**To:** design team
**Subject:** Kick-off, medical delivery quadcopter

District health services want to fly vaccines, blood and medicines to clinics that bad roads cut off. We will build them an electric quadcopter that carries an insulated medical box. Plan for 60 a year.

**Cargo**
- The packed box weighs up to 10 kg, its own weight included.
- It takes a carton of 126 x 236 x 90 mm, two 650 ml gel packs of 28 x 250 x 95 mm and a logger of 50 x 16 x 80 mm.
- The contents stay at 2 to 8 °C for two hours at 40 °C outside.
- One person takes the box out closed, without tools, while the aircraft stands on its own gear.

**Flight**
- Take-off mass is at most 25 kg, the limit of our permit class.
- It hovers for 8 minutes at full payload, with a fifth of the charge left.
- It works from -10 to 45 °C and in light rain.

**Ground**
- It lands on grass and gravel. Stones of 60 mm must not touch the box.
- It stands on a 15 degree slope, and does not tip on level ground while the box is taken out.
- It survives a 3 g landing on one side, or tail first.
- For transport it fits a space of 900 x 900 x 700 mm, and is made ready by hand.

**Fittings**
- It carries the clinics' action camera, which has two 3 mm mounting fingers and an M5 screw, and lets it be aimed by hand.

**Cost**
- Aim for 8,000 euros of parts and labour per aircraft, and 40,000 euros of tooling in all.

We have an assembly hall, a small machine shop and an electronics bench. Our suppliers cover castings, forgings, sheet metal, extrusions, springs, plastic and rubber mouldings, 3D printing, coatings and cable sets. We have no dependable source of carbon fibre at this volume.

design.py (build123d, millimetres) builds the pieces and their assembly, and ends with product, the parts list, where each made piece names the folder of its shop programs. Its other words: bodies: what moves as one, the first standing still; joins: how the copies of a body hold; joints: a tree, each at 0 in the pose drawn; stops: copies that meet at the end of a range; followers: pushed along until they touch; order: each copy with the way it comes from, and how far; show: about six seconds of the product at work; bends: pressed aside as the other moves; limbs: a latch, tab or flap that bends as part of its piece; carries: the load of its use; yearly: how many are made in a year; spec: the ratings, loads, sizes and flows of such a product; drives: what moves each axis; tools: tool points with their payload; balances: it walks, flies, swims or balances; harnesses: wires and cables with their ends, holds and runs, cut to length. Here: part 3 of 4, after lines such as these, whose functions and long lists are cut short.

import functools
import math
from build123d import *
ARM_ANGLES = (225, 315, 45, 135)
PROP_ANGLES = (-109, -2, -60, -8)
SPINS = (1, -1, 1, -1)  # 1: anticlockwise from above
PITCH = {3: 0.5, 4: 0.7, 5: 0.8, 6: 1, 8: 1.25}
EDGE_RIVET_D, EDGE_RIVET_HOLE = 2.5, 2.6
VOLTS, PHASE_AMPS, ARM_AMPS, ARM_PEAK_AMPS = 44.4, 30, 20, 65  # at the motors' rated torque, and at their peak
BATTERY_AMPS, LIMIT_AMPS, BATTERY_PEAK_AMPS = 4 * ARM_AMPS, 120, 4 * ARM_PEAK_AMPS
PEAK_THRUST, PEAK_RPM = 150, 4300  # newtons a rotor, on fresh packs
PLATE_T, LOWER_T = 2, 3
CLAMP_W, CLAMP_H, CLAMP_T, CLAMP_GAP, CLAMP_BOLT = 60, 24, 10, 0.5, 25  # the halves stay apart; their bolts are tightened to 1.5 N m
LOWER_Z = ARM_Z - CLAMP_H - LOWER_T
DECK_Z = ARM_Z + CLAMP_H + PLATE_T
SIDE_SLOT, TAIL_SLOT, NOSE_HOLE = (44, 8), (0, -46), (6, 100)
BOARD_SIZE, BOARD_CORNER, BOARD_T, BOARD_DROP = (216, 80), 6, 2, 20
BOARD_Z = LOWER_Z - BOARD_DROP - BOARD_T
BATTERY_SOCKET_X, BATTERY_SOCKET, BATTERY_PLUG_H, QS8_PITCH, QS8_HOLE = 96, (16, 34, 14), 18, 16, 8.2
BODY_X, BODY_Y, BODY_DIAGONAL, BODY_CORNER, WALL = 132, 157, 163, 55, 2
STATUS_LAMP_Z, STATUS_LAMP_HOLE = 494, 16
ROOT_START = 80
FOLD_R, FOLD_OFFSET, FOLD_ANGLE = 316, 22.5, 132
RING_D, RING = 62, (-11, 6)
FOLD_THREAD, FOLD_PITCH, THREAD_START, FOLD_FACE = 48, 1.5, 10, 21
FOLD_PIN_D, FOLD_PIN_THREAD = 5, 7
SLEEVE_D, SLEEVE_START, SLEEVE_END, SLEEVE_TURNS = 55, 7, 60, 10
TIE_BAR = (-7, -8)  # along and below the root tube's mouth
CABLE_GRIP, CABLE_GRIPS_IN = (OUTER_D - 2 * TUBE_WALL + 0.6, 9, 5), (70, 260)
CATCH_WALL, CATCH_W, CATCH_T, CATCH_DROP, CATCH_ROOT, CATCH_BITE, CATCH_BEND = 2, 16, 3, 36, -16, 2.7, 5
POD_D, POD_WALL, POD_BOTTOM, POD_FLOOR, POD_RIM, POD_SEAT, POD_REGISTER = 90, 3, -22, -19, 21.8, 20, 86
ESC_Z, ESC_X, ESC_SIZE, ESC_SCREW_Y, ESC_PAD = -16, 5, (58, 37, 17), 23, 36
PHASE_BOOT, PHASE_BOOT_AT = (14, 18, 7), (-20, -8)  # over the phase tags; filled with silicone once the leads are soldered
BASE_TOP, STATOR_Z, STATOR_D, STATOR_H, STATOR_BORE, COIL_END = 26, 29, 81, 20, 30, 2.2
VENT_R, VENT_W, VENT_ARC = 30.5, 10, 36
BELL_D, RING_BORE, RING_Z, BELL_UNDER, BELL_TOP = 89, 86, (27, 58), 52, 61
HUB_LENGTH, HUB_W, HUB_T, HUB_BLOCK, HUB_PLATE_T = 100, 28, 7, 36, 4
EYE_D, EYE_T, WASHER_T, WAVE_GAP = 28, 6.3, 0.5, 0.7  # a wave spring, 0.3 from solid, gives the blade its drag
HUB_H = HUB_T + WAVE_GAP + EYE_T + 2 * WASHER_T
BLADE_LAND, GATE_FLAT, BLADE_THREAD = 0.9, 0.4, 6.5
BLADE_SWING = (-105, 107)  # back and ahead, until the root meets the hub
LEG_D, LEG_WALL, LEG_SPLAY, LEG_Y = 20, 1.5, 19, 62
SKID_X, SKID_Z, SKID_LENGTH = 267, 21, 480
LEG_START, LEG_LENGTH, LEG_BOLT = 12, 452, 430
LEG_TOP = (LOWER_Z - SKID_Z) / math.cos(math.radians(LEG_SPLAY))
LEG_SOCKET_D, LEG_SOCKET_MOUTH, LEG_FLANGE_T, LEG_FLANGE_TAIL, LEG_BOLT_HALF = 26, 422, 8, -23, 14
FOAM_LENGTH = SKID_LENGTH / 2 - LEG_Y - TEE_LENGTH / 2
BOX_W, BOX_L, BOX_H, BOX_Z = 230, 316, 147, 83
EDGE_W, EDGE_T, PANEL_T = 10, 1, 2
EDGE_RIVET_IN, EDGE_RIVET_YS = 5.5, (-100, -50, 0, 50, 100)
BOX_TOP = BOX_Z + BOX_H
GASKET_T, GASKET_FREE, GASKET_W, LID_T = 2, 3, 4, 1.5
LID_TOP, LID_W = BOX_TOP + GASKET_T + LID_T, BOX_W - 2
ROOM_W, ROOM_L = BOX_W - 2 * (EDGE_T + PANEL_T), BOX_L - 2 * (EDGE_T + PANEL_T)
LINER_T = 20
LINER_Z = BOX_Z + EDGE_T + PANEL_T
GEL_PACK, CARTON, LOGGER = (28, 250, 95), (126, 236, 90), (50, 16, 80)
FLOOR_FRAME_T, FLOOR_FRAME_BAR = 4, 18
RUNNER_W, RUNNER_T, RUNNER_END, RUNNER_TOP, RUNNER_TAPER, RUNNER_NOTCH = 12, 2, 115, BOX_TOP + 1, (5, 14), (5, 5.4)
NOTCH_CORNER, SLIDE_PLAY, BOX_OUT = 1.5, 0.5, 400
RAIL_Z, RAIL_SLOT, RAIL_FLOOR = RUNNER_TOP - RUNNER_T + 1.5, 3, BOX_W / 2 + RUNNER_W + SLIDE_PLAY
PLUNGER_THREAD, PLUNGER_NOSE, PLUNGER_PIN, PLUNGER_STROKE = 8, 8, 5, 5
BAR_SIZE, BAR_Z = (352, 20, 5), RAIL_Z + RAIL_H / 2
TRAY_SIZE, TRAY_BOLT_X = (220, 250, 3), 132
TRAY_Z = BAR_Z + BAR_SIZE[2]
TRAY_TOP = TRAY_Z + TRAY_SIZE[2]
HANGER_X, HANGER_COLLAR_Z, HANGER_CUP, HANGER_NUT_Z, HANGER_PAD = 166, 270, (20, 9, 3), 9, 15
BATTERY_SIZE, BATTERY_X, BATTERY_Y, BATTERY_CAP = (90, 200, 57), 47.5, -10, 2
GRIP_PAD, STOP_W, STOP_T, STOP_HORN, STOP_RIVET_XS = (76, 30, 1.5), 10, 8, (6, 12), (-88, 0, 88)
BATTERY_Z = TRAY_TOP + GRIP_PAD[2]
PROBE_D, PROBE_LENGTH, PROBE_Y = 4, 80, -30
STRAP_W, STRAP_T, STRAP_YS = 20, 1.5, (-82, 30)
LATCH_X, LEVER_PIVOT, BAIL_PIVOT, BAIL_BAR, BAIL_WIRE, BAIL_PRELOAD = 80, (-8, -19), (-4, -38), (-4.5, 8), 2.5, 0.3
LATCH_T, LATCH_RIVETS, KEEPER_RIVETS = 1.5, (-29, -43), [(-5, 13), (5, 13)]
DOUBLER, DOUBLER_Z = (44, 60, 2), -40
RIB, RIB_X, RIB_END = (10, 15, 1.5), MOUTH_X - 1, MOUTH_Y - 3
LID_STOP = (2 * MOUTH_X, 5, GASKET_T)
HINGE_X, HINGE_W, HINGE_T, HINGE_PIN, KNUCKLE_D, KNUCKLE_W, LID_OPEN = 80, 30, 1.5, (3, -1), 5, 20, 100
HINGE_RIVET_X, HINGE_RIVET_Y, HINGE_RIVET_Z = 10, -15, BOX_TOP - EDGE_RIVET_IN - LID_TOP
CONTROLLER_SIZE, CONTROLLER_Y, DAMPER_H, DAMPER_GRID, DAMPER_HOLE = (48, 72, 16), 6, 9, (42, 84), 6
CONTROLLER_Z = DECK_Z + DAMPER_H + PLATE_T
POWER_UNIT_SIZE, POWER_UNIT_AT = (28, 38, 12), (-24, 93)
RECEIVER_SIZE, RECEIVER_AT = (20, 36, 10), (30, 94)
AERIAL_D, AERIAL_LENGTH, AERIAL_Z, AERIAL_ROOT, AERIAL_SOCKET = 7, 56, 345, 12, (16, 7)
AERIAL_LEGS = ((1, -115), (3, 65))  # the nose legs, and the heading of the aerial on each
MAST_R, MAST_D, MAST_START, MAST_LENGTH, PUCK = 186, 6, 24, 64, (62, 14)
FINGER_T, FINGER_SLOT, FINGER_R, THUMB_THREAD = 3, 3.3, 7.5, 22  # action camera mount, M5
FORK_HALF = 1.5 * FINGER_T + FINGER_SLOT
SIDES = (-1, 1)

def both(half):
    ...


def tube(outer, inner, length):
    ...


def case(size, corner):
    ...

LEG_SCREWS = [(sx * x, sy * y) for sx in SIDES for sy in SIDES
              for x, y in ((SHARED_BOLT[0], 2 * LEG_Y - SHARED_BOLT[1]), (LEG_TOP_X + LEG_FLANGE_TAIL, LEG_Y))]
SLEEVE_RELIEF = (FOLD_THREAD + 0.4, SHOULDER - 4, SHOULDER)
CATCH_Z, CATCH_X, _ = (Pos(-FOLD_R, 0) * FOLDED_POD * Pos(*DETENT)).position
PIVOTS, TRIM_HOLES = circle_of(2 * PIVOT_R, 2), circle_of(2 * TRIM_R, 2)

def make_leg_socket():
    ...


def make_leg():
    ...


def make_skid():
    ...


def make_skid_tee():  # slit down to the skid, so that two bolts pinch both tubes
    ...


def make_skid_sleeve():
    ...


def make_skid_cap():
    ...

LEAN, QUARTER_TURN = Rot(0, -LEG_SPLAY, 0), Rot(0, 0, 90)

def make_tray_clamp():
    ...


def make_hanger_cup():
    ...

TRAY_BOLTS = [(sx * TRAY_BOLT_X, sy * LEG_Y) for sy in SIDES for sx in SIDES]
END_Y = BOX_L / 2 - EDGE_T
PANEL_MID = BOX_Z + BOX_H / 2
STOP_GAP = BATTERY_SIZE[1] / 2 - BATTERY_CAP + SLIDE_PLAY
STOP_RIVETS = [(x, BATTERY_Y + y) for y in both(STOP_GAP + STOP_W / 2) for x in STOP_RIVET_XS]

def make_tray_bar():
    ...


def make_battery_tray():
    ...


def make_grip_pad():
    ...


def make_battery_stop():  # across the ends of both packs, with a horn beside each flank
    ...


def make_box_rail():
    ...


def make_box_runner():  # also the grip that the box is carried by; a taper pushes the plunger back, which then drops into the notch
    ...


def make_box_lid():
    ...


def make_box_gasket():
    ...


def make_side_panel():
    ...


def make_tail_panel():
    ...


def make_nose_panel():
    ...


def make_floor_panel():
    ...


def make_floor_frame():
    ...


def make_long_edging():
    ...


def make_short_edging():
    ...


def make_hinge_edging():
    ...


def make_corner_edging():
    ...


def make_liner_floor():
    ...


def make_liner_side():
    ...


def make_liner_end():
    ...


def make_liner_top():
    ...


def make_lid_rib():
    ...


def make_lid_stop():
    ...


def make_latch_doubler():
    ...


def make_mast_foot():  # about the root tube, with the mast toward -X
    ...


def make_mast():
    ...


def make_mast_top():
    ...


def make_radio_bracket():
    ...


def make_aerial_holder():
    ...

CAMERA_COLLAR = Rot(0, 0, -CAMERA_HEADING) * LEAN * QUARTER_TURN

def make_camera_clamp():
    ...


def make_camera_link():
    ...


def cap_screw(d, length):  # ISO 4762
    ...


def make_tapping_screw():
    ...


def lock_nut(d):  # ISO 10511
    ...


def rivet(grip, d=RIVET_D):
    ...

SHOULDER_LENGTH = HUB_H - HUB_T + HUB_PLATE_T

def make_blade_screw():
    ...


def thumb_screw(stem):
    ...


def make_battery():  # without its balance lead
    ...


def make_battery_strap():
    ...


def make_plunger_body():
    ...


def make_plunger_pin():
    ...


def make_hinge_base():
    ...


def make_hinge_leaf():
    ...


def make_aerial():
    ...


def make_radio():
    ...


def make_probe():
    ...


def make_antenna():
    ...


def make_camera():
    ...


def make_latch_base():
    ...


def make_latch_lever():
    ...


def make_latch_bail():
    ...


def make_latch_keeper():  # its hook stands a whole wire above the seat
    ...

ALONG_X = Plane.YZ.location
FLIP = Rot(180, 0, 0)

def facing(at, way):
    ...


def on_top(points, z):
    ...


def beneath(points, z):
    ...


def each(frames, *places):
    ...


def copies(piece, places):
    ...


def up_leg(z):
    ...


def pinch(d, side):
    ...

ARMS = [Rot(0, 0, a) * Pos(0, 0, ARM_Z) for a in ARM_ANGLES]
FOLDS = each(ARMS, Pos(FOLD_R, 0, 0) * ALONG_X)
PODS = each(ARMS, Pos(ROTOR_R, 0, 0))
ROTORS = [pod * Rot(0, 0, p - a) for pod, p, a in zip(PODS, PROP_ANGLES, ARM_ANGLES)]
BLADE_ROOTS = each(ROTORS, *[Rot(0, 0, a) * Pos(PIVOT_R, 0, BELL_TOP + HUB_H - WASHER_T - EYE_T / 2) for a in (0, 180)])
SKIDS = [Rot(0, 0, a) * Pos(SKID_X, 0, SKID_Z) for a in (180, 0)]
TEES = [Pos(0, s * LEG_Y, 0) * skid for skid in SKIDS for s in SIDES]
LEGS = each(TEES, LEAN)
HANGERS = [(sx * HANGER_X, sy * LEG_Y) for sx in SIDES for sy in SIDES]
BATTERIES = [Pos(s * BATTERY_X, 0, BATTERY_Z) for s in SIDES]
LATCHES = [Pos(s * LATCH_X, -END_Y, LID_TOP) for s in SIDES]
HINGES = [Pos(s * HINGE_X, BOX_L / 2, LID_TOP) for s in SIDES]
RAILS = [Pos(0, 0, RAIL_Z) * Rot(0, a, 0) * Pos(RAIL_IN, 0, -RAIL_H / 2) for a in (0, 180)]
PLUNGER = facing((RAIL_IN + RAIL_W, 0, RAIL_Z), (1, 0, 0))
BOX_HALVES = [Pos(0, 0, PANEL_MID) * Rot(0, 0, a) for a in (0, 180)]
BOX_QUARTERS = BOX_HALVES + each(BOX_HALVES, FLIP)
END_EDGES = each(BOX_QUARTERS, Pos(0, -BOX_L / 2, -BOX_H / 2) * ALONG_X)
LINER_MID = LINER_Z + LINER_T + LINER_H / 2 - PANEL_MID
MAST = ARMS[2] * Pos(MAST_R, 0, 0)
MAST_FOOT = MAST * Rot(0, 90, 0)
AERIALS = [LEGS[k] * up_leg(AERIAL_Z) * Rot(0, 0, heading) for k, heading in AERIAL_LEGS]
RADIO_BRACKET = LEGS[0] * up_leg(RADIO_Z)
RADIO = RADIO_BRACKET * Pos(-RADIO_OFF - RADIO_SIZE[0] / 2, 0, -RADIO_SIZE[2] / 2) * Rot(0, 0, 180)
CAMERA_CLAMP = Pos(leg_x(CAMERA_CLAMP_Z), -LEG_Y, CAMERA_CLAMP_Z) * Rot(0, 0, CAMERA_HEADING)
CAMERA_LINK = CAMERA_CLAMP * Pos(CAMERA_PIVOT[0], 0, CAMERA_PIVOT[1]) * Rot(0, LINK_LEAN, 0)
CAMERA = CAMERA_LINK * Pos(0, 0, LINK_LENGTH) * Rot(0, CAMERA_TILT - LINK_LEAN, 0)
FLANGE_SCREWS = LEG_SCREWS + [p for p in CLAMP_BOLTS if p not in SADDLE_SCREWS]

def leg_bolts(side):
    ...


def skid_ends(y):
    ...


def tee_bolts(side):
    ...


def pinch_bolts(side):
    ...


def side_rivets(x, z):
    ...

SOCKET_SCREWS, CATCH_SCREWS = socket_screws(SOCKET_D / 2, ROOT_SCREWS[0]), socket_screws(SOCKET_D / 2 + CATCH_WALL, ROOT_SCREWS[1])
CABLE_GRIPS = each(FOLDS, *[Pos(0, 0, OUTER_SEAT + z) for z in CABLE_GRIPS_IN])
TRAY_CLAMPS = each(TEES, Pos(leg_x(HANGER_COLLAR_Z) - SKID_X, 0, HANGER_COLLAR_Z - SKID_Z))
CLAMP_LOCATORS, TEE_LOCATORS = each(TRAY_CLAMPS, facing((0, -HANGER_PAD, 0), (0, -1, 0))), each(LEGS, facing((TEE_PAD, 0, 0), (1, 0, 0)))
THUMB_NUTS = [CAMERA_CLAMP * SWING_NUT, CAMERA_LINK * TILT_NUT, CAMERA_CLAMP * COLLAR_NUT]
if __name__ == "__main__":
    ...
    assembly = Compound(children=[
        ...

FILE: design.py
        *copies(tube(16, 8.4, WAVE_GAP), each(ROTORS, *on_top(PIVOTS, BELL_TOP + HUB_T))),  # Wave washer
        *copies(make_blade_screw(), each(ROTORS, *on_top(PIVOTS, BELL_TOP + HUB_H + HUB_PLATE_T))),  # Blade screw
        *copies(make_leg_socket(), each(LEGS, Pos(0, 0, LEG_TOP))),  # Leg socket
        *copies(cap_screw(4, 20), beneath(FLANGE_SCREWS, LOWER_Z - LEG_FLANGE_T)),  # Flange screw
        *copies(lock_nut(4), on_top(LEG_SCREWS, LOWER_Z + LOWER_T)),  # Flange nut
        *copies(make_leg(), each(LEGS, Pos(0, 0, LEG_START))),  # Leg
        *copies(cap_screw(4, 35), leg_bolts(1)),  # Leg bolt
        *copies(lock_nut(4), leg_bolts(-1)),  # Leg nut
        *copies(make_skid_tee(), LEGS),  # Skid tee
        *copies(cap_screw(4, 20), tee_bolts(1)),  # Tee bolt
        *copies(lock_nut(4), tee_bolts(-1)),  # Tee nut
        *copies(make_skid(), each(SKIDS, LEAN * Pos(0, -SKID_LENGTH / 2, 0) * Rot(-90, 0, 0))),  # Skid
        *copies(make_tapping_screw(), TEE_LOCATORS),  # Tee locating screw
        *copies(make_skid_sleeve(), skid_ends(SKID_LENGTH / 2 - FOAM_LENGTH)),  # Skid sleeve
        *copies(make_skid_cap(), skid_ends(SKID_LENGTH / 2)),  # Skid cap
        *copies(make_tray_clamp(), TRAY_CLAMPS),  # Tray clamp
        *copies(make_tapping_screw(), CLAMP_LOCATORS),  # Clamp locating screw
        *copies(cap_screw(4, 20), pinch_bolts(1)),  # Pinch bolt
        *copies(lock_nut(4), pinch_bolts(-1)),  # Pinch nut
        *copies(lock_nut(5), on_top(HANGERS, TRAY_Z + HANGER_NUT_Z)),  # Hanger nut
        *copies(make_hanger_cup(), on_top(HANGERS, BAR_Z)),  # Hanger cup
        *copies(cap_screw(5, 25), beneath(HANGERS, BAR_Z - HANGER_CUP[2])),  # Hanger screw
        *copies(make_tray_bar(), [Pos(0, s * LEG_Y, BAR_Z) for s in SIDES]),  # Tray bar
        Pos(0, 0, TRAY_Z) * make_battery_tray(),  # Battery tray-1
        *copies(make_box_rail(), RAILS),  # Box rail
        *copies(cap_screw(4, 20), on_top(TRAY_BOLTS, TRAY_TOP)),  # Tray bolt
        PLUNGER * make_plunger_body(),  # Plunger body-1
        PLUNGER * make_plunger_pin(),  # Plunger pin-1
        *copies(make_battery_stop(), [Pos(0, BATTERY_Y, TRAY_TOP) * Rot(0, 0, a) * Pos(0, STOP_GAP, 0) for a in (180, 0)]),  # Battery stop
        *copies(rivet(STOP_T + TRAY_SIZE[2]), on_top(STOP_RIVETS, TRAY_TOP + STOP_T)),  # Stop rivet
        *copies(make_grip_pad(), each(BATTERIES, *[Pos(0, y, -GRIP_PAD[2]) for y in STRAP_YS])),  # Grip pad
        *copies(make_battery(), each(BATTERIES, Pos(0, BATTERY_Y, 0))),  # Battery
        *copies(make_battery_strap(), each(BATTERIES, *[Pos(0, y, 0) for y in STRAP_YS])),  # Strap
        Pos(0, PROBE_Y, TRAY_Z) * make_probe(),  # Probe-1
        Pos(0, 0, LID_TOP - LID_T) * make_box_lid(),  # Box lid-1
        *copies(make_lid_rib(), each(BOX_HALVES, Pos(-RIB_X, 0, LID_TOP - LID_T - PANEL_MID) * Rot(-90, 0, 0))),  # Lid rib
        Pos(0, (LID_STOP[1] - BOX_L) / 2, BOX_TOP) * make_lid_stop(),  # Lid stop-1
        Pos(0, 0, LID_TOP - LID_T) * FLIP * make_box_gasket(),  # Box gasket-1
        Pos(0, 0, LID_TOP - LID_T - LINER_T) * make_liner_top(),  # Liner top-1
        Pos(0, 0, BOX_Z + EDGE_T) * make_floor_panel(),  # Floor panel-1
        Pos(0, 0, BOX_Z + EDGE_T - FLOOR_FRAME_T) * make_floor_frame(),  # Floor frame-1
        *copies(make_side_panel(), each(BOX_HALVES, Pos(ROOM_W / 2, 0, 0) * ALONG_X)),  # Side panel
        Pos(0, -ROOM_L / 2, PANEL_MID) * Rot(90, 0, 0) * make_tail_panel(),  # Tail panel-1
        Pos(0, END_Y, PANEL_MID) * Rot(90, 0, 0) * make_nose_panel(),  # Nose panel-1
        *copies(make_long_edging(), each(BOX_QUARTERS, Pos(-BOX_W / 2, 0, -BOX_H / 2) * Rot(90, 0, 0))),  # Long edging
        *copies(make_short_edging(), END_EDGES[:2] + END_EDGES[3:]),  # Short edging
        END_EDGES[2] * make_hinge_edging(),  # Hinge edging-1
        *copies(make_corner_edging(), each(BOX_QUARTERS, Pos(-BOX_W / 2, -BOX_L / 2, 0))),  # Corner edging
        *copies(make_box_runner(), each(BOX_HALVES, Pos(BOX_W / 2, 0, RUNNER_TOP - PANEL_MID) * Rot(-90, 0, 0))),  # Box runner
        *copies(rivet(RUNNER_T + EDGE_T + PANEL_T, EDGE_RIVET_D), side_rivets(BOX_W / 2 + RUNNER_T, BOX_TOP - EDGE_RIVET_IN)),  # Runner rivet
        *copies(rivet(EDGE_T + PANEL_T, EDGE_RIVET_D), side_rivets(BOX_W / 2, BOX_Z + EDGE_RIVET_IN)),  # Floor rivet
        Pos(0, 0, LINER_Z) * make_liner_floor(),  # Liner floor-1
        *copies(make_liner_side(), each(BOX_HALVES, Pos(ROOM_W / 2 - LINER_T, 0, LINER_MID) * ALONG_X)),  # Liner side
        *copies(make_liner_end(), each(BOX_HALVES, Pos(0, ROOM_L / 2, LINER_MID) * Rot(90, 0, 0))),  # Liner end

        *copies(case(GEL_PACK, 8), [Pos(s * (ROOM_W / 2 - LINER_T - GEL_PACK[0] / 2), 0, LINER_Z + LINER_T) for s in SIDES]),  # Gel pack
        Pos(0, 0, LINER_Z + LINER_T) * case(CARTON, 1),  # Vial carton-1
        Pos(0, LINER_T + (LOGGER[1] - ROOM_L) / 2, LINER_Z + LINER_T) * case(LOGGER, 3),  # Logger-1
        *copies(make_latch_base(), LATCHES),  # Latch base
        *copies(make_latch_lever(), LATCHES),  # Latch lever
        *copies(make_latch_bail(), LATCHES),  # Latch bail
        *copies(make_latch_keeper(), LATCHES),  # Latch keeper
        *copies(make_latch_doubler(), each(LATCHES, Pos(0, PANEL_T + DOUBLER[2], DOUBLER_Z) * Rot(90, 0, 0))),  # Latch doubler
        *copies(rivet(LATCH_T + PANEL_T + DOUBLER[2]), each(LATCHES, *[facing((0, PANEL_T + DOUBLER[2], z), (0, 1, 0)) for z in LATCH_RIVETS])),  # Latch rivet
        *copies(rivet(LATCH_T + LID_T), each(LATCHES, *on_top(KEEPER_RIVETS, LATCH_T))),  # Keeper rivet
        *copies(make_hinge_base(), HINGES),  # Hinge base
        *copies(make_hinge_leaf(), HINGES),  # Hinge leaf
        *copies(rivet(HINGE_T + EDGE_T + PANEL_T, EDGE_RIVET_D), each(HINGES, *[facing((x, HINGE_T, HINGE_RIVET_Z), (0, 1, 0)) for x in both(HINGE_RIVET_X)])),  # Hinge rivet
        *copies(rivet(HINGE_T + LID_T, EDGE_RIVET_D), each(HINGES, *[Pos(x, HINGE_RIVET_Y, HINGE_T) for x in both(HINGE_RIVET_X)])),  # Leaf rivet
        MAST_FOOT * make_mast_foot(),  # Mast foot-1
        MAST * Pos(0, 0, MAST_START) * make_mast(),  # Mast-1
        MAST * Pos(0, 0, MAST_START + MAST_LENGTH) * make_mast_top(),  # Mast top-1
        MAST * Pos(0, 0, MAST_START + MAST_LENGTH + 2) * make_antenna(),  # Antenna-1
        RADIO_BRACKET * make_radio_bracket(),  # Radio bracket-1
        RADIO * make_radio(),  # Radio-1
        *copies(make_aerial_holder(), AERIALS),  # Aerial holder
        *copies(make_aerial(), each(AERIALS, Pos(AERIAL_ROOT, 0, 0))),  # Aerial
        CAMERA_CLAMP * make_camera_clamp(),  # Camera clamp-1
        CAMERA_CLAMP * CAMERA_COLLAR * pinch(LEG_D, 1) * thumb_screw(26),  # Clamp thumb screw-1
        CAMERA_LINK * make_camera_link(),  # Camera link-1
        CAMERA * make_camera(),  # Camera-1
        *copies(thumb_screw(1), each([CAMERA_LINK, CAMERA], facing((0, FORK_HALF, 0), (0, 1, 0)))),  # Pivot thumb screw
        *copies(lock_nut(5), THUMB_NUTS),  # Thumb screw nut
    ])

# ==== The product

AL_6061, AL_7075, AL_CAST, LAMINATE = "aluminium 6061-T6", "aluminium 7075-T6", "aluminium A356", "phenolic laminate"
BLACK, BLACK_PLASTIC, RED, WHITE, BLUE = "#17181b paint", "#1b1c1f plastic", "#e0161e paint", "#f1f2f5 plastic", "#5f9dc0 paint"
ANODISED = "#17181b anodised"
MADE = [
    (AL_7075, ANODISED, "Lower plate", "Upper plate", "Root tube", "Outer tube", "Root socket", "Outer socket", "Lock sleeve", "Propeller hub", "Hub plate", "Tray bar", "Mast",
     "Clamp saddle", "Clamp cap"),
    (AL_6061, ANODISED, "Motor base", "Bell", "Bearing cover", "Leg", "Skid"),
    (AL_6061, "aluminium", "Inner spacer", "Hanger cup", "Latch doubler"),
    (AL_6061, "#c9b52a paint", "Box rail"),
    (AL_CAST, BLACK, "Pod housing", "Leg socket"),
    ("aluminium 6063-T6", BLUE, "Long edging", "Short edging", "Hinge edging", "Corner edging"),
    ("aluminium 6063-T6", "#5f9dc0 anodised", "Box runner"),
    ("aluminium 6063-T6", "aluminium", "Lid rib"),
    (AL_6061, "#f1f2f5 paint", "Box lid"),
    ("stainless steel 420", "stainless steel", "Motor shaft"),
    ("mild steel S235", BLACK, "Rotor ring"),
    (LAMINATE, "#cfa070 plastic", "Belly plate"),
    (LAMINATE, "#b5a545 plastic", "Battery tray", "Battery stop", "Controller tray"),
    ("PA12", RED, "Shell", "Belly"),
    ("PA12", "#f1f2f5 paint", "Canopy"),
    ("PA12", BLACK_PLASTIC, "Cable bridge", "Arm catch", "Skid tee", "Tray clamp", "Mast foot", "Mast top", "Radio bracket", "Aerial holder", "Camera clamp", "Camera link"),
    ("PA6-GF30", "#26272b plastic", "Blade CW", "Blade CCW"),
    ("acetal (POM)", BLACK_PLASTIC, "Nozzle stub"),
    ("stainless steel 304", "stainless steel", "Blade washer"),
    ("ASA", WHITE, "Floor panel", "Floor frame", "Side panel", "Tail panel", "Nose panel", "Lid stop"),
    ("foam", "white foam", "Liner floor", "Liner side", "Liner end", "Liner top"),
    ("foam", "black foam", "Skid sleeve", "Canopy gasket", "Box gasket"),
    ("rubber EPDM", "black rubber", "Arm collar", "Skid cap", "Cable grip", "Grip pad"),
    ("FR4", "green plastic", "Distribution board", "Lamp board"),
]
STANDARD = {
    "ISO4762 M3x12": ["Stub screw"], "ISO4762 M4x14": ["Pod pinch screw"], "ISO4762 M4x20": ["Tee bolt", "Pinch bolt", "Flange screw", "Tray bolt"],
    "ISO4762 M4x25": ["Clamp bolt"], "ISO4762 M4x35": ["Leg bolt"], "ISO4762 M4x40": ["Base screw"], "ISO4762 M5x25": ["Hanger screw"],
    "ISO7380 M3x4": ["Socket screw"], "ISO7380 M3x5": ["Pod lock screw"], "ISO7380 M3x6": ["Catch screw"],
    "ISO7380 M3x8": ["Standoff screw", "Controller screw", "Lens screw", "Cover screw"], "ISO7380 M3x10": ["Shell screw", "Board screw"],
    "ISO7380 M4x8": ["Deck screw", "Crown lock screw"], "ISO7380 M4x10": ["Saddle screw", "Root lock screw"], "ISO7380 M4x25": ["Hub screw"],
    "ISO4026 M3x4": ["Set screw"], "ISO2338 3x14": ["Stator pin"], "TAPPING 2.9x9.5": ["Belly plate screw", "Tee locating screw", "Clamp locating screw"],
    "ISO10511 M4": ["Flange nut", "Leg nut", "Tee nut", "Pinch nut", "Fold nut"], "ISO7040 M5": ["Thumb screw nut", "Hanger nut"],
    "INSERT M3x4": ["Canopy insert"], "DIN6799 9": ["Shaft clip"], "ORING 40x1.5": ["Sleeve O-ring"],
    "RIVET 2.5x3": ["Leaf rivet", "Floor rivet"], "RIVET 2.5x4.5": ["Hinge rivet"], "RIVET 2.5x5": ["Runner rivet"],
    "RIVET 3x3": ["Keeper rivet"], "RIVET 3x5.5": ["Latch rivet"], "RIVET 3x11": ["Stop rivet"], "BEARING 6901": ["Bearing outer ring", "Bearing inner ring"],
}


def unit(name, finish, grams, **more):
    return {"bought": name, "finish": finish, "grams": grams, **more}


def thread(male, d, z0, z1, pitch=None):
    return {"male": male, "d": d, "pitch": pitch or PITCH[d], "from": [0, 0, z0], "to": [0, 0, z1]}


MOTOR = "frameless outrunner motor 8120, 36N42P, 100 rpm/V, 44.4 V, 80 A peak"
LATCH = "stainless over-centre toggle latch 80 mm with spring bail"
HINGE = "stainless case hinge 30 x 1.5 mm, with a stop at 100 degrees"
INDEX_PLUNGER = "stainless spring-loaded index plunger M8, pin 5 x 5, 6 to 12 N, with pull knob"
QS8 = "QS8-S anti-spark connector pair, 120 A without end, 300 A peak"
PIECES = {name: {"folder": name.lower().replace(" ", "_"), "material": material, "finish": finish} for material, finish, *names in MADE for name in names}
PIECES |= {name: {"bought": size} for size, names in STANDARD.items() for name in names}
PIECES |= {
    "Green lens": {"folder": "lamp_lens", "material": "PETG", "finish": "#7fe0a0 plastic"},
    "Red lens": {"folder": "lamp_lens", "material": "PETG", "finish": "#f08080 plastic"},
    "Standoff": unit("aluminium hexagon pillar M3 x 48, tapped at both ends", ANODISED, 3, material=AL_6061, threads=[thread(False, 3, 0, 9), thread(False, 3, 2 * CLAMP_H - 9, 2 * CLAMP_H)]),
    "Board spacer": unit("nylon hexagon pillar M3 x 20, tapped at both ends", WHITE, 0.5, material="PA6", threads=[thread(False, 3, 0, 9), thread(False, 3, BOARD_DROP - 9, BOARD_DROP)]),
    "Battery socket": unit(QS8, BLACK_PLASTIC, 16),
    "Battery plug": unit(QS8, BLACK_PLASTIC, 16),
    "Battery": unit("lithium polymer battery 6S 22.2 V 12 Ah 25C, 300 A, in a 90 x 200 x 57 case, with thermistor and a protection circuit that warns in flight and cuts only the charge", "#3e3e44 plastic", 1460),
    "Strap": unit("hook-and-loop strap 20 x 400", "#9a9a9e fabric", 8, material="fabric"),
    "Flight controller": unit("flight controller with gyros, accelerometers and barometer, 5 V 3 W", "#3c4048 paint", 87),
    "Power unit": unit("power management unit, 12S in, 5 V 3 A out, with voltage sensing", BLACK_PLASTIC, 40),
    "Receiver": unit("2.4 GHz S.BUS diversity receiver with two U.FL sockets, 5 V 0.3 W", BLACK_PLASTIC, 12),
    "Aerial": unit("2.4 GHz stub aerial 7 x 56, with an SMA socket at its side", BLACK_PLASTIC, 5),
    "Radio": unit("telemetry radio with aerial, 12 to 60 V, 5 W", "#6c6e72 paint", 110),
    "Probe": unit("NTC temperature probe 4 x 80, with lead", BLACK_PLASTIC, 5),
    "Antenna": unit("GNSS antenna puck with compass, 5 V 0.5 W", BLACK_PLASTIC, 45),
    "Status lamp": unit("RGB status LED module, 5 V 0.5 W", "#d8d4d0 plastic", 8),
    "Damper": unit("hollow silicone damper ball 11 x 9, Shore A 30, 0.5 N/mm, for 6 holes", "blue rubber", 0.5, material="silicone"),
    "Grommet": unit("split rubber grommet, 10 hole, 4 bore", "black rubber", 0.7, material="rubber"),
    "Speed controller": unit("potted field-oriented speed controller for motor pods, 12S, 40 A, 80 A peak, with current telemetry and 5 V lamp output", "#2b3a4a plastic", 80),
    "Stator": unit(MOTOR, "copper", 340),
    "Magnet ring": unit(MOTOR, "nickel", 65),
    "Shim": unit("shim ring 12 x 15.5, chosen from 0.3 to 1.0 so that the clip just enters", "stainless steel", 0.3),
    "Preload spring": unit("bearing preload wave spring for a 24 bore, free height 3, 60 N at 1.5", "stainless steel", 0.5, material="stainless spring steel 301"),
    "Wave washer": unit("single-wave spring washer 8.4 x 16 x 0.4, free height 1.1, 37 N at 0.7", "stainless steel", 0.5, material="stainless spring steel 301"),
    "Canopy screw": unit("button-head sealing screw M3 x 6, with an O-ring in its head", "stainless steel", 0.5, threads=[thread(True, 3, 0, -6)]),
    "Fold pin": unit("ground shoulder screw 5 x 35, M4, class 10.9, nickel-plated", "nickel", 8, threads=[thread(True, 4, 0, -FOLD_PIN_THREAD)]),
    "Blade screw": unit("low-head shoulder screw 8 x 12, M6 x 6.5, with locking patch", "blackened steel", 9, threads=[thread(True, 6, -SHOULDER_LENGTH, -SHOULDER_LENGTH - BLADE_THREAD)]),
    "Camera": unit("action camera with its own 3.85 V battery, in a waterproof housing", BLACK_PLASTIC, 160),
    "Clamp thumb screw": unit("long thumb screw M5 x 22", BLACK_PLASTIC, 9, threads=[thread(True, 5, 0, -THUMB_THREAD)]),
    "Pivot thumb screw": unit("short thumb screw M5 x 22", BLACK_PLASTIC, 6, threads=[thread(True, 5, 0, -THUMB_THREAD)]),
    "Latch base": unit(LATCH, "stainless steel", 8),
    "Latch lever": unit(LATCH, "stainless steel", 18),
    "Latch bail": unit(LATCH, "stainless steel", 5, flexible=True, material="stainless spring steel 301"),
    "Latch keeper": unit("stainless keeper for a toggle latch", "stainless steel", 10),
    "Hinge base": unit(HINGE, "stainless steel", 6),
    "Hinge leaf": unit(HINGE, "stainless steel", 10),
    "Plunger body": unit(INDEX_PLUNGER, "stainless steel", 9, threads=[thread(True, PLUNGER_THREAD, 0, -PLUNGER_NOSE)]),
    "Plunger pin": unit(INDEX_PLUNGER, BLACK_PLASTIC, 7),
    "Gel pack": unit("cold gel pack 650 ml", "#58a8e0 plastic", 650, prop=True),
    "Vial carton": unit("carton of 32 vaccine vials", "#d9c9a3 card", 560, prop=True),
    "Logger": unit("self-contained temperature logger", "#7f9a3a plastic", 40, prop=True),
}
for name in ("Socket screw", "Catch screw", "Pod lock screw", "Pod pinch screw", "Clamp bolt", "Saddle screw", "Flange screw", "Standoff screw", "Hanger screw", "Tray bolt"):
    PIECES[name]["finish"] = "stainless steel"
PIECES["Root socket"]["threads"] = [thread(True, FOLD_THREAD, THREAD_START, FOLD_FACE, FOLD_PITCH)]
PIECES["Lock sleeve"]["threads"] = [thread(False, FOLD_THREAD, SLEEVE_START, SLEEVE_RELIEF[1], FOLD_PITCH)]

FOUR, TWO = (1, 2, 3, 4), (1, 2)
UP, DOWN, NOSE, TAIL, LEFT, RIGHT = [0, 0, 1], [0, 0, -1], [0, 1, 0], [0, -1, 0], [-1, 0, 0], [1, 0, 0]


def some(name, count, k=1):
    """The k-th set of so many copies."""
    return [f"{name}-{count * (k - 1) + i + 1}" for i in range(count)]


def of(k, *names):
    return [f"{name}-{k}" for name in names]


def point(frame, *at):
    return [round(v, 3) for v in (frame * Pos(*at)).position]


def way(frame, *along):
    return [round(v, 6) for v in (frame * Pos(*along)).position - frame.position]


def blade_of(k, j):
    return f"Blade {'CCW' if SPINS[k - 1] > 0 else 'CW'}-{2 * ((k - 1) // 2) + j}"


def lens_of(k):
    return f"Green lens-{k}" if k <= 2 else f"Red lens-{k - 2}"


def put(names, side=None, travel=40, **more):
    return {"put": [names] if isinstance(names, str) else names, **({"from": side, "travel": travel} if side else {}), **more}


def driven(names, places, travel=40):
    """A step for each fastener, along its own axis."""
    return [put(name, way(place, 0, 0, 1), travel) for name, place in zip(names, places)]


def hinge(name, on, moves, at, axis, **more):
    return {"name": name, "type": "hinge", "on": on, "moves": moves, "at": at, "axis": axis, **more}


# Stowed: each hub stands across its arm, and both blades point back along it.
HUBS_ACROSS = {f"rotor {k}": (ARM_ANGLES[k - 1] + 90 - PROP_ANGLES[k - 1] + 180) % 360 - 180 for k in FOUR}
BLADES_FOLDED = {f"blade {k}{letter}": angle for k in FOUR for letter, angle in (("a", 90), ("b", -90))}
UNSCREWED = 360 * SLEEVE_TURNS
LEVER_OPEN, BAIL_SLACK, BAIL_OPEN = 70, 45, 110

bodies, joints, stops, drives, limbs, followers = {"frame": []}, [], [], [], [], []
# Screws in tapped metal go in with thread locker, and silicone seals each pod's lamp wire hole; neither is drawn
# Under the avionics, antenna and radio, "glue" is double-sided tape; the inserts' "press" is heat-setting
# The box's ASA is bonded to its aluminium with an elastic two-part acrylic of 10 MPa and 200% elongation
joins = [
    *[[socket, "Distribution board-1", "solder"] for socket in some("Battery socket", 2)],
    *[[damper, other, "snap"] for damper in some("Damper", 4) for other in of(1, "Upper plate", "Controller tray")],
    *[[name, "Shell-1", "press"] for name in some("Canopy insert", 4)],
    *[[*of(1, a, b), how] for a, b, how in (
        ("Flight controller", "Controller tray", "glue"), ("Power unit", "Upper plate", "glue"), ("Receiver", "Upper plate", "glue"),
        ("Status lamp", "Shell", "glue"), ("Grommet", "Shell", "snap"), ("Canopy gasket", "Shell", "glue"), ("Mast", "Mast foot", "glue"), ("Mast top", "Mast", "glue"),
        ("Antenna", "Mast top", "glue"), ("Radio bracket", "Leg", "clamp"), ("Radio", "Radio bracket", "glue"), ("Lid stop", "Box lid", "glue"),
        ("Probe", "Battery tray", "glue"), ("Box gasket", "Box lid", "glue"), ("Liner top", "Box lid", "glue"), ("Floor frame", "Floor panel", "glue"), ("Liner floor", "Floor panel", "glue"),
        ("Vial carton", "Liner floor", "rests"), ("Logger", "Liner floor", "rests"))],
    ["Mast foot-1", "Root tube-3", "clamp"], ["Camera clamp-1", "Leg-3", "clamp"],
    *[[edging, panel, "glue"] for panel, *edgings in (("Tail panel-1", "Short edging-1", "Short edging-3"), ("Nose panel-1", "Short edging-2", "Hinge edging-1")) for edging in edgings],
]
for k, fold, pod, spin in zip(FOUR, FOLDS, PODS, SPINS):
    bodies[f"arm {k}"] = [*of(k, "Outer socket", "Set screw", "Sleeve O-ring", "Outer tube", "Pod housing", "Pod lock screw", "Speed controller", "Lamp board",
                              "Nozzle stub", "Motor base", "Stator", "Stator pin", "Preload spring", "Bearing cover"), lens_of(k), *some("Base screw", 4, k), *some("Cover screw", 3, k),
                          *[copy for name in ("Pod pinch screw", "Controller screw", "Lens screw", "Stub screw", "Bearing outer ring", "Cable grip") for copy in some(name, 2, k)]]
    bodies[f"sleeve {k}"] = of(k, "Lock sleeve")
    bodies[f"rotor {k}"] = [*of(k, "Motor shaft", "Inner spacer", "Shim", "Shaft clip", "Bell", "Rotor ring", "Magnet ring", "Propeller hub", "Hub plate"),
                            *some("Bearing inner ring", 2, k), *some("Hub screw", 4, k), *some("Blade washer", 4, k), *some("Wave washer", 2, k), *some("Blade screw", 2, k)]
    joints += [
        hinge(f"fold {k}", "frame", f"arm {k}", point(fold, FOLD_OFFSET, 0, 0), UP, range=[0, FOLD_ANGLE], after={f"sleeve {k}": UNSCREWED, **HUBS_ACROSS, **BLADES_FOLDED},
              holds_by=of(k, "Outer socket", "Root socket")),  # straight, the sleeve presses these together; folded, the next arm's catch holds the pod
        # A union nut: it rides on the arm, but its thread takes the root socket, and draws the two sockets' faces together
        {"name": f"sleeve {k}", "type": "screw", "on": f"arm {k}", "moves": f"sleeve {k}", "at": point(fold, 0, 0, 0), "axis": way(fold, 0, 0, 1),
         "pitch": FOLD_PITCH, "range": [0, UNSCREWED], "comes_out": True},
        hinge(f"rotor {k}", f"arm {k}", f"rotor {k}", point(pod, 0, 0, STATOR_Z), UP),
    ]
    stops += [{"joint": f"fold {k}", "at": angle, "between": of(k, "Outer socket", "Root socket")} for angle in (0, FOLD_ANGLE)]
    catch = f"Arm catch-{k % 4 + 1}"
    limbs.append({"name": f"catch {k}", "of": catch, "box": [[CATCH_X - 7, -CATCH_DROP, RING[0] - CATCH_W - 2], [CATCH_ROOT - 2, POD_FLOOR, 0]],
                  "at": point(FOLDS[k % 4], CATCH_ROOT - 2, CATCH_T / 2 - CATCH_DROP, CATCH_Z), "axis": way(FOLDS[k % 4], 0, 0, 1), "range": [0, CATCH_BEND]})
    followers.append({"joint": f"catch {k}", "between": [catch, f"Pod housing-{k}"], "toward": -1})
    # 100 rpm/V gives 0.083 N m an ampere: 30 A without end, 66 A at the peak.
    drives.append({"joint": f"rotor {k}", "by": of(k, "Stator", "Magnet ring"), "rated": 2.5, "peak": 5.5, "speed": PEAK_RPM * 6, "brake": False})
    for j, letter in zip(TWO, "ab"):
        name, n = f"blade {k}{letter}", 2 * (k - 1) + j
        bodies[name] = [blade_of(k, j)]
        joints.append(hinge(name, f"rotor {k}", name, point(BLADE_ROOTS[n - 1], 0, 0, 0), UP, range=sorted(spin * a for a in BLADE_SWING),
                            holds_by=[f"Blade washer-{2 * n}", blade_of(k, j)]))
    joins += [[*of(k, a, b), how] for a, b, how in (
        ("Root socket", "Root tube", "glue"), ("Cable bridge", "Root tube", "glue"), ("Outer socket", "Outer tube", "glue"), ("Pod housing", "Outer tube", "clamp"),
        ("Stator", "Motor base", "glue"), ("Stator pin", "Motor base", "press"), ("Motor shaft", "Bell", "press"), ("Rotor ring", "Bell", "press"), ("Magnet ring", "Rotor ring", "glue"),
        ("Skid tee", "Leg", "clamp"), ("Tray clamp", "Leg", "clamp"), ("Leg socket", "Leg", "clamp"))]
    joins += [[clamp, f"Root tube-{k}", "clamp"] for clamp in some("Clamp saddle", 2, k) + some("Clamp cap", 2, k)]
    joins += [[f"Bearing outer ring-{2 * k}", f"Motor base-{k}", "glue"], [f"Grip pad-{k}", "Battery tray-1", "glue"]]
    joins += [[grip, f"Outer tube-{k}", "press"] for grip in some("Cable grip", 2, k)]
    joins += [[ring, f"Motor shaft-{k}", "press"] for ring in some("Bearing inner ring", 2, k)]
    joins += [[f"{name}-{k}", f"Skid-{(k + 1) // 2}", how] for name, how in (("Skid tee", "clamp"), ("Skid sleeve", "press"), ("Skid cap", "press"))]
    joins += [[f"Lamp board-{k}", lens_of(k), "glue"], [f"Strap-{k}", f"Battery-{(k + 1) // 2}", "tie"], [f"Strap-{k}", "Battery tray-1", "tie"]]  # hook and loop
    side, end = f"Side panel-{k % 2 + 1}", "Tail panel-1" if k in (1, 4) else "Nose panel-1"
    joins += [[f"Long edging-{k}", side, "glue"], [f"Corner edging-{k}", side, "glue"], [f"Corner edging-{k}", end, "glue"]]

bodies["box"] = [*of(1, "Floor panel", "Floor frame", "Tail panel", "Nose panel", "Hinge edging", "Liner floor", "Vial carton", "Logger"),
                 *some("Short edging", 3), *some("Runner rivet", 10), *some("Floor rivet", 10),
                 *[copy for k in TWO for copy in of(k, "Side panel", "Box runner", "Liner side", "Liner end", "Gel pack", "Latch base", "Latch doubler", "Hinge base")],
                 *[copy for k in FOUR for copy in of(k, "Long edging", "Corner edging", "Latch rivet", "Hinge rivet")]]
bodies["lid"] = [*of(1, "Box lid", "Box gasket", "Lid stop", "Liner top"), *some("Lid rib", 2), *some("Latch keeper", 2), *some("Hinge leaf", 2), *some("Keeper rivet", 4), *some("Leaf rivet", 4)]
bodies["plunger"] = ["Plunger pin-1"]
UNLATCHED = {f"{name} {k}": angle for k in TWO for name, angle in (("bail", BAIL_OPEN), ("latch", LEVER_OPEN))}
LEVERS_UP = UNLATCHED | {f"bail {k}": BAIL_SLACK for k in TWO}
joints += [
    {"name": "box lock", "type": "slide", "on": "frame", "moves": "plunger", "at": point(PLUNGER, 0, 0, 0), "axis": RIGHT, "range": [0, PLUNGER_STROKE],
     "holds_by": of(1, "Plunger pin", "Plunger body")},
    {"name": "box", "type": "slide", "on": "frame", "moves": "box", "at": [0, 0, RAIL_Z], "axis": TAIL, "range": [0, BOX_OUT], "comes_out": True,
     "after": {"box lock": PLUNGER_STROKE}, "holds_by": of(1, "Plunger pin", "Box runner")},
    hinge("lid", "box", "lid", point(HINGES[0], 0, *HINGE_PIN), LEFT, range=[0, LID_OPEN], after={"box": BOX_OUT, **UNLATCHED}, holds_by=of(1, "Latch bail", "Latch keeper")),
]
stops += [{"joint": "box", "at": 0, "between": of(1, "Box runner", "Box rail")}, {"joint": "lid", "at": 0, "between": ["Lid stop-1", "Short edging-3"]},
          {"joint": "lid", "at": LID_OPEN, "between": of(1, "Hinge leaf", "Hinge base")}]
# A lever lifts first, with its bail trailing in the keeper; its range is given with the bail swung clear
for k, latch in zip(TWO, LATCHES):
    bodies[f"lever {k}"], bodies[f"bail {k}"] = of(k, "Latch lever"), of(k, "Latch bail")
    joints += [hinge(f"latch {k}", "box", f"lever {k}", point(latch, 0, *LEVER_PIVOT), [-1, 0, 0], range=[0, LEVER_OPEN], after={f"bail {k}": BAIL_OPEN},
                     holds_by=of(k, "Latch bail", "Latch keeper")),
               hinge(f"bail {k}", f"lever {k}", f"bail {k}", point(latch, 0, *BAIL_PIVOT), [1, 0, 0], slack=True)]
    joins += [[f"{name}-{k}", "Floor panel-1", "glue"] for name in ("Long edging", "Short edging")]
    joins += [[f"{name}-{k}", "Liner floor-1", "glue"] for name in ("Liner side", "Liner end")]
    joins += [[f"Lid rib-{k}", "Box lid-1", "glue"], [f"Latch doubler-{k}", "Tail panel-1", "glue"], [f"Gel pack-{k}", "Liner floor-1", "rests"]]
    joins += [[f"Aerial holder-{k}", f"Leg-{2 * k}", "glue"], [*of(k, "Aerial", "Aerial holder"), "glue"]]
    joins.append([f"Box runner-{k}", f"Long edging-{5 - k}", "glue"])  # bonded and riveted, like the edging under it

bodies["camera link"], bodies["camera"] = ["Camera link-1", "Pivot thumb screw-2", "Thumb screw nut-2"], ["Camera-1"]
joints += [hinge("camera swing", "frame", "camera link", point(CAMERA_LINK, 0, 0, 0), way(CAMERA_LINK, 0, 1, 0), range=[-25, 121], holds_by=of(1, "Camera clamp", "Camera link")),
           hinge("camera tilt", "camera link", "camera", point(CAMERA, 0, 0, 0), way(CAMERA, 0, 1, 0), range=[-50, 99], holds_by=of(1, "Camera link", "Camera"))]


def motor_steps(k):
    bearings = [of(n, "Bearing outer ring", "Bearing inner ring") for n in (2 * k, 2 * k - 1)]
    return [
        {"group": f"bell {k}", "steps": [put(f"Bell-{k}"), put(f"Motor shaft-{k}", UP, 55), put(f"Rotor ring-{k}", DOWN), put(f"Magnet ring-{k}", DOWN, 45)]},
        {"group": f"motor {k}", "steps": [
            put(f"Motor base-{k}"), put(f"Stator pin-{k}", UP), put(bearings[0], DOWN), put(f"Inner spacer-{k}", DOWN), put(bearings[1], DOWN), put(f"Stator-{k}", UP), put(f"@bell {k}", UP, 50),
            put(f"Shim-{k}", DOWN), put(f"Shaft clip-{k}", way(ROTORS[k - 1], -1, 0, 0), 60), put(f"Preload spring-{k}", DOWN), put(f"Bearing cover-{k}", DOWN), put(some("Cover screw", 3, k), DOWN)]},
    ]


def arm_steps(k):
    arm = ARMS[k - 1]
    out, back, beside = way(arm, 1, 0, 0), way(arm, -1, 0, 0), way(arm, 0, -1, 0)
    mast = [put("Mast foot-1", back, 130), *driven(["Pinch bolt-6", "Pinch nut-6"], [pinch_bolts(s)[5] for s in (1, -1)])] if k == 3 else []
    return [
        *motor_steps(k),
        {"group": f"lamp {k}", "steps": [put(lens_of(k)), put(f"Lamp board-{k}", UP)]},
        {"group": f"outer tube {k}", "steps": [put(f"Outer tube-{k}"), put(f"Cable grip-{2 * k - 1}", back, 90), put(f"Cable grip-{2 * k}", out)]},
        {"group": f"arm {k}", "steps": [
            put(f"Root socket-{k}"), put(f"Root tube-{k}", back, 70), *driven(some("Socket screw", 2, k), SOCKET_SCREWS[2 * k - 2:]),
            put(f"Arm catch-{k}", DOWN), *driven(some("Catch screw", 2, k), CATCH_SCREWS[2 * k - 2:]), *mast,
            put(f"Arm collar-{k}", back, 100), put(f"Cable bridge-{k}", back), put(f"Outer socket-{k}", out), put(f"Fold pin-{k}", UP, 60), put(f"Fold nut-{k}", DOWN),
            put(f"Sleeve O-ring-{k}", out), put(f"@outer tube {k}", out, 50), put(f"Set screw-{k}", beside), put(f"Lock sleeve-{k}", out, 350),
            put(f"Pod housing-{k}", out, 70), put(f"Pod lock screw-{k}", beside), put(some("Pod pinch screw", 2, k), UP),
            put(f"Speed controller-{k}", UP, 50), put(some("Controller screw", 2, k), UP, 50), put(f"@lamp {k}", DOWN), put(some("Lens screw", 2, k), DOWN),
            put(f"@motor {k}", UP), put(some("Base screw", 4, k), DOWN, 60), put(f"Nozzle stub-{k}", DOWN), put(some("Stub screw", 2, k), DOWN, 70)]},
        put(f"@arm {k}", UP, 80), put(some("Root lock screw", 2, k), DOWN), put(some("Clamp cap", 2, k), UP), put(some("Clamp bolt", 4, k), UP, 50),
    ]


def gear_steps(side):
    steps, tee_screws = [put(f"Skid-{side}")], []
    for k, sy in zip((2 * side - 1, 2 * side), SIDES):
        along, end = way(LEGS[k - 1], 0, 0, 1), [0, sy, 0]
        steps += [put(f"Skid tee-{k}", end, 210), *driven(of(k, "Tee locating screw"), TEE_LOCATORS[k - 1:]),
                  put(f"Skid sleeve-{k}", end, 160), put(f"Skid cap-{k}", end), put(f"Leg-{k}", along, 50)]
        tee_screws += [put(some("Tee bolt", 2, k), way(LEGS[k - 1], 1, 0, 0)), put(some("Tee nut", 2, k), way(LEGS[k - 1], -1, 0, 0))]
        if k == 3:
            steps += [put("Camera clamp-1", along, 360), *driven(["Thumb screw nut-3", "Clamp thumb screw-1"], [CAMERA_CLAMP * CAMERA_COLLAR * pinch(LEG_D, s) for s in SIDES])]
        steps += [put(f"Tray clamp-{k}", along, 250), *driven(of(k, "Clamp locating screw"), CLAMP_LOCATORS[k - 1:]), put(f"Hanger nut-{k}", way(TEES[k - 1], -1, 0, 0)),
                  *driven(of(k, "Pinch bolt", "Pinch nut"), [pinch_bolts(s)[k - 1] for s in (1, -1)])]
        if k == 1:
            steps += [put("Radio bracket-1", along, 170), *driven(of(5, "Pinch bolt", "Pinch nut"), [pinch_bolts(s)[4] for s in (1, -1)])]
    steps += [put(name, way(AERIALS[side - 1], 1, 0, 0)) for name in of(side, "Aerial holder", "Aerial")]
    legs = slice(2 * side - 2, 2 * side)
    return [{"group": f"gear {side}", "steps": steps}, put(f"@gear {side}", way(LEGS[2 * side - 1], 0, 0, -1), 60),
            *driven(some("Leg bolt", 2, side), leg_bolts(1)[legs]), *driven(some("Leg nut", 2, side), leg_bolts(-1)[legs], 15), *tee_screws]


# Each bell is spun and balanced with putty. Blades are paired by their moment within 20 g mm, and each propeller is trimmed to 7 g mm (G6.3).
def propeller_steps(k):
    washers = some("Blade washer", 4, k)
    return [{"group": f"propeller {k}", "steps": [put(f"Propeller hub-{k}"), put(some("Wave washer", 2, k), UP), put(washers[::2], UP), put([blade_of(k, j) for j in TWO], UP),
                                                 put(washers[1::2], UP), put(f"Hub plate-{k}", UP), put(some("Blade screw", 2, k), UP)]},
            put(f"@propeller {k}", UP), put(some("Hub screw", 4, k), UP)]


order = [
    put("Lower plate-1"), put(some("Clamp saddle", 8), UP), put(some("Saddle screw", 12), DOWN),
    put(some("Leg socket", 4), DOWN), put(some("Flange screw", 12), DOWN, 70), put(some("Flange nut", 8), UP),
    put(some("Standoff", 4, 2), UP), put(some("Standoff screw", 4, 2), DOWN),
    {"group": "power board", "steps": [put("Distribution board-1"), put(some("Battery socket", 2), DOWN), put(some("Board spacer", 6), UP), put(some("Board screw", 6), DOWN)]},
    put("@power board", DOWN, 60), put(some("Board screw", 6, 2), UP),
    *[step for k in FOUR for step in arm_steps(k)],
    put(some("Standoff", 4), UP, 60), put("Upper plate-1", UP, 60), put(some("Standoff screw", 4), UP), put(some("Deck screw", 16) + some("Crown lock screw", 4), UP),
    put([*some("Damper", 4), "Power unit-1", "Receiver-1"], UP), put("Controller tray-1", UP), put("Flight controller-1", UP),
    put("Belly-1", DOWN, 100), put(some("Shell screw", 4), DOWN, 50),
    *gear_steps(1), *gear_steps(2), put("Radio-1", TAIL, 110),
    put("Belly plate-1", DOWN, 20), put(some("Belly plate screw", 4), DOWN),
    {"group": "shell", "steps": [put("Shell-1"), put(some("Canopy insert", 4), UP), put("Canopy gasket-1", UP), put("Status lamp-1", TAIL)]},
    put("@shell", UP, 100), put(some("Shell screw", 4, 2), UP, 50),
    put("Mast-1", UP), put("Mast top-1", UP), put("Antenna-1", UP), put("Grommet-1", RIGHT),
    put("Canopy-1", UP), put(some("Canopy screw", 4), UP),
    {"group": "tray", "steps": [
        put("Battery tray-1"), put(some("Battery stop", 2) + some("Grip pad", 4) + ["Probe-1"], UP), put(some("Stop rivet", 6), UP),
        put(some("Tray bar", 2), DOWN), put(some("Box rail", 2), DOWN), put(some("Tray bolt", 4), UP), put(of(1, "Plunger body", "Plunger pin"), RIGHT)]},
    put("@tray", DOWN, 270), put(some("Hanger cup", 4), DOWN), put(some("Hanger screw", 4), DOWN),
    {"group": "lid", "steps": [
        put("Box lid-1"), put(some("Latch keeper", 2), UP), *[put(of(k, "Hinge leaf", "Hinge base"), UP) for k in TWO], put(some("Keeper rivet", 4) + some("Leaf rivet", 4), UP),
        put(some("Lid rib", 2) + ["Lid stop-1"], DOWN), put(["Box gasket-1", "Liner top-1"], DOWN)]},
    {"group": "box", "steps": [
        put("Floor panel-1"), put("Floor frame-1", DOWN), put(some("Long edging", 2), DOWN), put(some("Short edging", 2), DOWN), put(some("Side panel", 2), UP),
        put(["Tail panel-1", "Nose panel-1"], UP, 160), put(some("Corner edging", 4), UP, 160), put(some("Floor rivet", 5), RIGHT), put(some("Floor rivet", 5, 2), LEFT),
        put(some("Latch base", 2), TAIL), put(some("Latch doubler", 2), NOSE), put(some("Latch rivet", 4), TAIL),
        put("Liner floor-1", UP, 160), put(some("Liner side", 2), UP, 160), put(some("Liner end", 2), UP, 160),
        put(some("Long edging", 2, 2), UP), put(["Short edging-3", "Hinge edging-1"], UP),
        *[put(names, side) for k, side in zip(TWO, (RIGHT, LEFT)) for names in (of(k, "Box runner"), some("Runner rivet", 5, k))],
        put(some("Gel pack", 2) + ["Logger-1"], UP, 160), put("Vial carton-1", UP, 160),
        put("@lid", UP), put(some("Hinge rivet", 4), NOSE), put(some("Latch lever", 2), TAIL), put(some("Latch bail", 2), TAIL)]},
    put("@box", TAIL, BOX_OUT, aside={"Plunger pin-1": [PLUNGER_STROKE, 0, 0]}),
    put(some("Battery", 2), path=[[0, 0, STOP_T], [0, 300, 0]]), put(some("Strap", 4), in_place="tied"), put(some("Battery plug", 2), DOWN, 20),
    put("Camera link-1", way(CAMERA_LINK, 0, 0, 1)), put("Camera-1", way(CAMERA, 0, 0, 1)),
    put(some("Thumb screw nut", 2), way(CAMERA, 0, -1, 0)), put(some("Pivot thumb screw", 2), way(CAMERA, 0, 1, 0)),
    *[step for k in FOUR for step in propeller_steps(k)],
]

# Rails and loads
#   44.4 V, 80 A at the drives' rating and 260 A at their peak: two 6S packs of 300 A, in series on the distribution board (J1, J2; QS8, 6 AWG)
#     J3 to J6 (XT90, 12 AWG): the four speed controllers, 20 A and 65 A each; three 12 AWG phase leads, potted in, go to each motor
#     J7 (fuse F1, 2 A): power unit. J8 (fuse F2, 2 A): telemetry radio, through an inline XT60; it reads the packs' probe
#   5 V, 3 A: power unit to flight controller, which feeds receiver, antenna and status lamp
#   5 V, 0.1 A: each speed controller to its lamp board
#   Throttle: outputs M1 to M4 of the flight controller, by a screened cable in each arm. Its second core reports the arm's current:
#     the flight controller adds the four, and allows more than 120 A for ten seconds only.
#   Control link: two aerials on the nose legs, clear of the plates, each by coax to the receiver
#   No brakes, encoders or stop button: the pilot disarms by radio, and the battery plugs isolate the supply.


def end(on, by, frame, at, out, row, **more):
    return {"on": on, "by": by, "at": point(frame, *at), "out": way(frame, *out), "row": way(frame, *row), **more}


def port(pins, x, y, **more):
    """A socket in the flight controller's side."""
    out = (math.copysign(1, x), 0, 0) if abs(x) == PORT_X else (0, math.copysign(1, y), 0)
    return end("Flight controller-1", f"JST GH {pins}", Pos(0, CONTROLLER_Y, PORT_Z), (x, y, 0), out, (out[1], out[0], 0), **more)


def signals(a, b, *nets):
    colours = {"+5V": "red", "GND": "black"}
    others = iter(("white", "yellow", "green", "blue"))
    return [[net, f"{a}.{pin}", f"{b}.{pin}", f"AWG26 PTFE {colours.get(net) or next(others)}", 0.5 if net in colours else 0.01] for pin, net in enumerate(nets, 1)]


def pair(a, b, minus, plus, size, amps):
    return [[minus, f"{a}.1", f"{b}.1", f"{size} silicone black", amps], [plus, f"{a}.2", f"{b}.2", f"{size} silicone red", amps]]


PORT_X, PORT_Y, PORT_Z = CONTROLLER_SIZE[0] / 2, CONTROLLER_SIZE[1] / 2, CONTROLLER_Z + 7
WORLD = Pos(0, 0, 0)


def arm_harnesses(k):
    arm, pod, controller = ARMS[k - 1], PODS[k - 1], f"Speed controller-{k}"
    along = way(arm, 1, 0, 0)
    sx, sy = (math.copysign(1, v) for v in along[:2])
    near, top = ESC_X - ESC_SIZE[0] / 2, ESC_Z + ESC_SIZE[2]
    slot = [sx * SIDE_SLOT[0], CONTROLLER_Y + sy * 18]
    return [
        {"name": f"Arm {k}", "after": f"@arm {k}",
         "ends": {"esc": end(controller, "lead", pod, (near, 0, top - 5), (-1, 0, 0), (0, 1, 0), pitch=4.8),
                  "power": {"board": "Distribution board-1", "ref": f"J{k + 2}", "keyed": "all four carry the same rail", "fitted_in_place": True},
                  "throttle": port(3, sx * PORT_X, sy * 18, keyed=f"marked M{k}", after="Flight controller-1", fitted_in_place=True)},
         "holds": {"root": {"tie": f"Cable bridge-{k}", "at": point(arm, ROOT_START + TIE_BAR[0], 0, -1), "along": along},
                   **{name: {"by": f"Cable grip-{n}", "at": point(CABLE_GRIPS[n - 1], 0, 0, CABLE_GRIP[2] / 2), "along": along} for name, n in (("fold", 2 * k - 1), ("pod", 2 * k))}},
         "runs": [["esc", 72, "pod"], {"via": ["pod", 195, "fold", 378, point(arm, FOLD_R, 0, 0), "root"], "cover": "braid"},
                  ["root", 57, "power"], ["root", 82 - 7 * sy, [*slot, DECK_Z - 10], [*slot, DECK_Z + 4], "throttle"]],
         "wires": pair("power", "esc", "GND", "VBAT", "AWG12", ARM_AMPS),
         "cables": [{"kind": "3x0.08 screened PTFE cable", "d": 2.2, "from": "throttle", "to": "esc",
                     "cores": [[f"M{k}", "1", "3", "white", 0.01], [f"AMPS{k}", "2", "4", "yellow", 0.01], ["SIGNAL_GND", "3", "5", "black", 0.01]]}]},
        {"name": f"Phases {k}", "after": controller,
         "ends": {"esc": end(controller, "solder", pod, (ESC_X + PHASE_BOOT_AT[0] + PHASE_BOOT[0] / 2, PHASE_BOOT_AT[1], top + PHASE_BOOT[2] / 2), (1, 0, 0), (0, 1, 0), pitch=5),
                  "motor": end(f"Stator-{k}", "lead", pod, (0, VENT_R, STATOR_Z - COIL_END), (0, 0, -1), (1, 0, 0), pitch=5)},
         "runs": [["esc", 105, point(pod, 27, -2, 6), point(pod, 20, 18, 6), point(pod, 4, 30, 7), "motor"]],
         "wires": [[phase, f"esc.{pin}", f"motor.{pin}", f"AWG12 silicone {colour}", PHASE_AMPS] for pin, phase, colour in ((1, "U", "yellow"), (2, "V", "blue"), (3, "W", "orange"))]},
        {"name": f"Lamp {k}", "after": f"@lamp {k}",
         "ends": {"esc": end(controller, "lead", pod, (near + 12, -ESC_SIZE[1] / 2, ESC_Z + 8), (0, -1, 0), (1, 0, 0), pitch=2),
                  "lamp": {"board": f"Lamp board-{k}", "ref": "J1", "out": UP}},
         "runs": [["esc", 55, point(pod, -18, -25, -8), point(pod, -29, -17, -11), "lamp"]], "wires": signals("esc", "lamp", "+5V", "GND")},
    ]

def battery_harness(k, side, minus, plus):
    flank = side * (BATTERY_X + BATTERY_SIZE[0] / 2)
    return {"name": f"Battery {k}",
            "ends": {"pack": end(f"Battery-{k}", "lead", WORLD, (flank, -99, BATTERY_Z + 38), (side, 0, 0), (0, 0, 1), pitch=8),
                     "plug": end(f"Battery socket-{k}", "QS8", WORLD, (side * BATTERY_SOCKET_X, 0, BOARD_Z - BATTERY_SOCKET[2] - BATTERY_PLUG_H), DOWN, NOSE,
                                 drawn=f"Battery plug-{k}", keyed="either pack fits either socket")},
            "runs": [["pack", 285, [side * 135, -99, 300], [side * 165, -88, 345], [side * 176, -55, 372], [side * 150, -15, 372], [side * 112, 0, 380], "plug"]],
            "wires": pair("pack", "plug", minus, plus, "AWG6", BATTERY_AMPS)}


def aerial_harness(k, side):
    leg, holder = LEGS[AERIAL_LEGS[k - 1][0]], AERIALS[k - 1]
    tie = point(Pos(0, LEG_D / 2 + 1, 0) * leg * up_leg(405), 0, 0, 0)
    return {"name": f"Aerial {k}", "after": "@power board",
            "ends": {"rx": end("Receiver-1", "U.FL", RECEIVER, (-4, 6 - 3 * side, RECEIVER_SIZE[2] - 6), UP, NOSE, exit=LEFT, after="Receiver-1", keyed="either aerial fits either socket"),
                     "aerial": end(f"Aerial-{k}", "SMA", holder, (AERIAL_ROOT + AERIAL_SOCKET[0], 0, AERIAL_SOCKET[1]), UP, NOSE, after=f"@gear {k}")},
            "holds": {"plate": {"by": "tape", "on": "Lower plate-1", "at": [side * 26, 100, LOWER_Z - 1], "along": RIGHT},
                      "leg": {"tie": f"Leg-{2 * k}", "at": tie, "along": way(leg, 0, 0, 1), "after": f"@gear {k}"}},
            "runs": [["rx", 105, [NOSE_HOLE[0] + 4, NOSE_HOLE[1] - 3 * side, DECK_Z], [side * 5, 97, LOWER_Z], "plate", 145, [side * 80, 78, 452], [side * 108, 75, 440], "leg", 50, "aerial"]],
            "cables": [{"kind": "coax", "d": 1.1, "from": "rx", "to": "aerial"}]}


POWER_UNIT, RECEIVER = Pos(*POWER_UNIT_AT, DECK_Z + 7), Pos(*RECEIVER_AT, DECK_Z + 6)
INLINE_PLUG = [-48, -112, 386]
harnesses = [
    *[harness for k in FOUR for harness in arm_harnesses(k)],
    battery_harness(1, -1, "GND", "MID"), battery_harness(2, 1, "MID", "VBAT"), aerial_harness(1, -1), aerial_harness(2, 1),
    {"name": "Power unit feed", "after": "@power board",
     "ends": {"board": {"board": "Distribution board-1", "ref": "J7"},
              "unit": end("Power unit-1", "JST XH 2", POWER_UNIT, (POWER_UNIT_SIZE[0] / 2, 7, 0), RIGHT, NOSE, after="Power unit-1")},
     "runs": [["unit", 113, [*NOSE_HOLE, DECK_Z - 4], [2, 66, 498], "board"]], "wires": pair("board", "unit", "GND", "V_PMU", "AWG22", 0.5)},
    {"name": "Controller supply", "after": "Flight controller-1",
     "ends": {"unit": end("Power unit-1", "lead", POWER_UNIT, (6, -POWER_UNIT_SIZE[1] / 2, 0), TAIL, RIGHT, pitch=1.25), "fc": port(5, -12, PORT_Y)},
     "runs": [["unit", 32, "fc"]], "wires": signals("unit", "fc", "+5V", "CAN_H", "CAN_L", "V_SENSE", "GND")},
    {"name": "Receiver lead", "after": "Flight controller-1",
     "ends": {"rx": end("Receiver-1", "JST GH 3", RECEIVER, (0, -RECEIVER_SIZE[1] / 2, 0), TAIL, RIGHT), "fc": port(3, 14, PORT_Y, keyed="marked RC")},
     "runs": [["rx", 35, "fc"]], "wires": signals("rx", "fc", "+5V", "SBUS", "GND")},
    {"name": "Status lamp lead", "after": "@shell",
     "ends": {"lamp": end("Status lamp-1", "lead", WORLD, (0, 12 - BODY_Y, STATUS_LAMP_Z), NOSE, RIGHT, pitch=1.25), "fc": port(4, 6, -PORT_Y)},
     "runs": [["lamp", 135, [5, -70, 496], [6, TAIL_SLOT[1], DECK_Z - 2], "fc"]], "wires": signals("lamp", "fc", "+5V", "LED_SCL", "LED_SDA", "GND")},
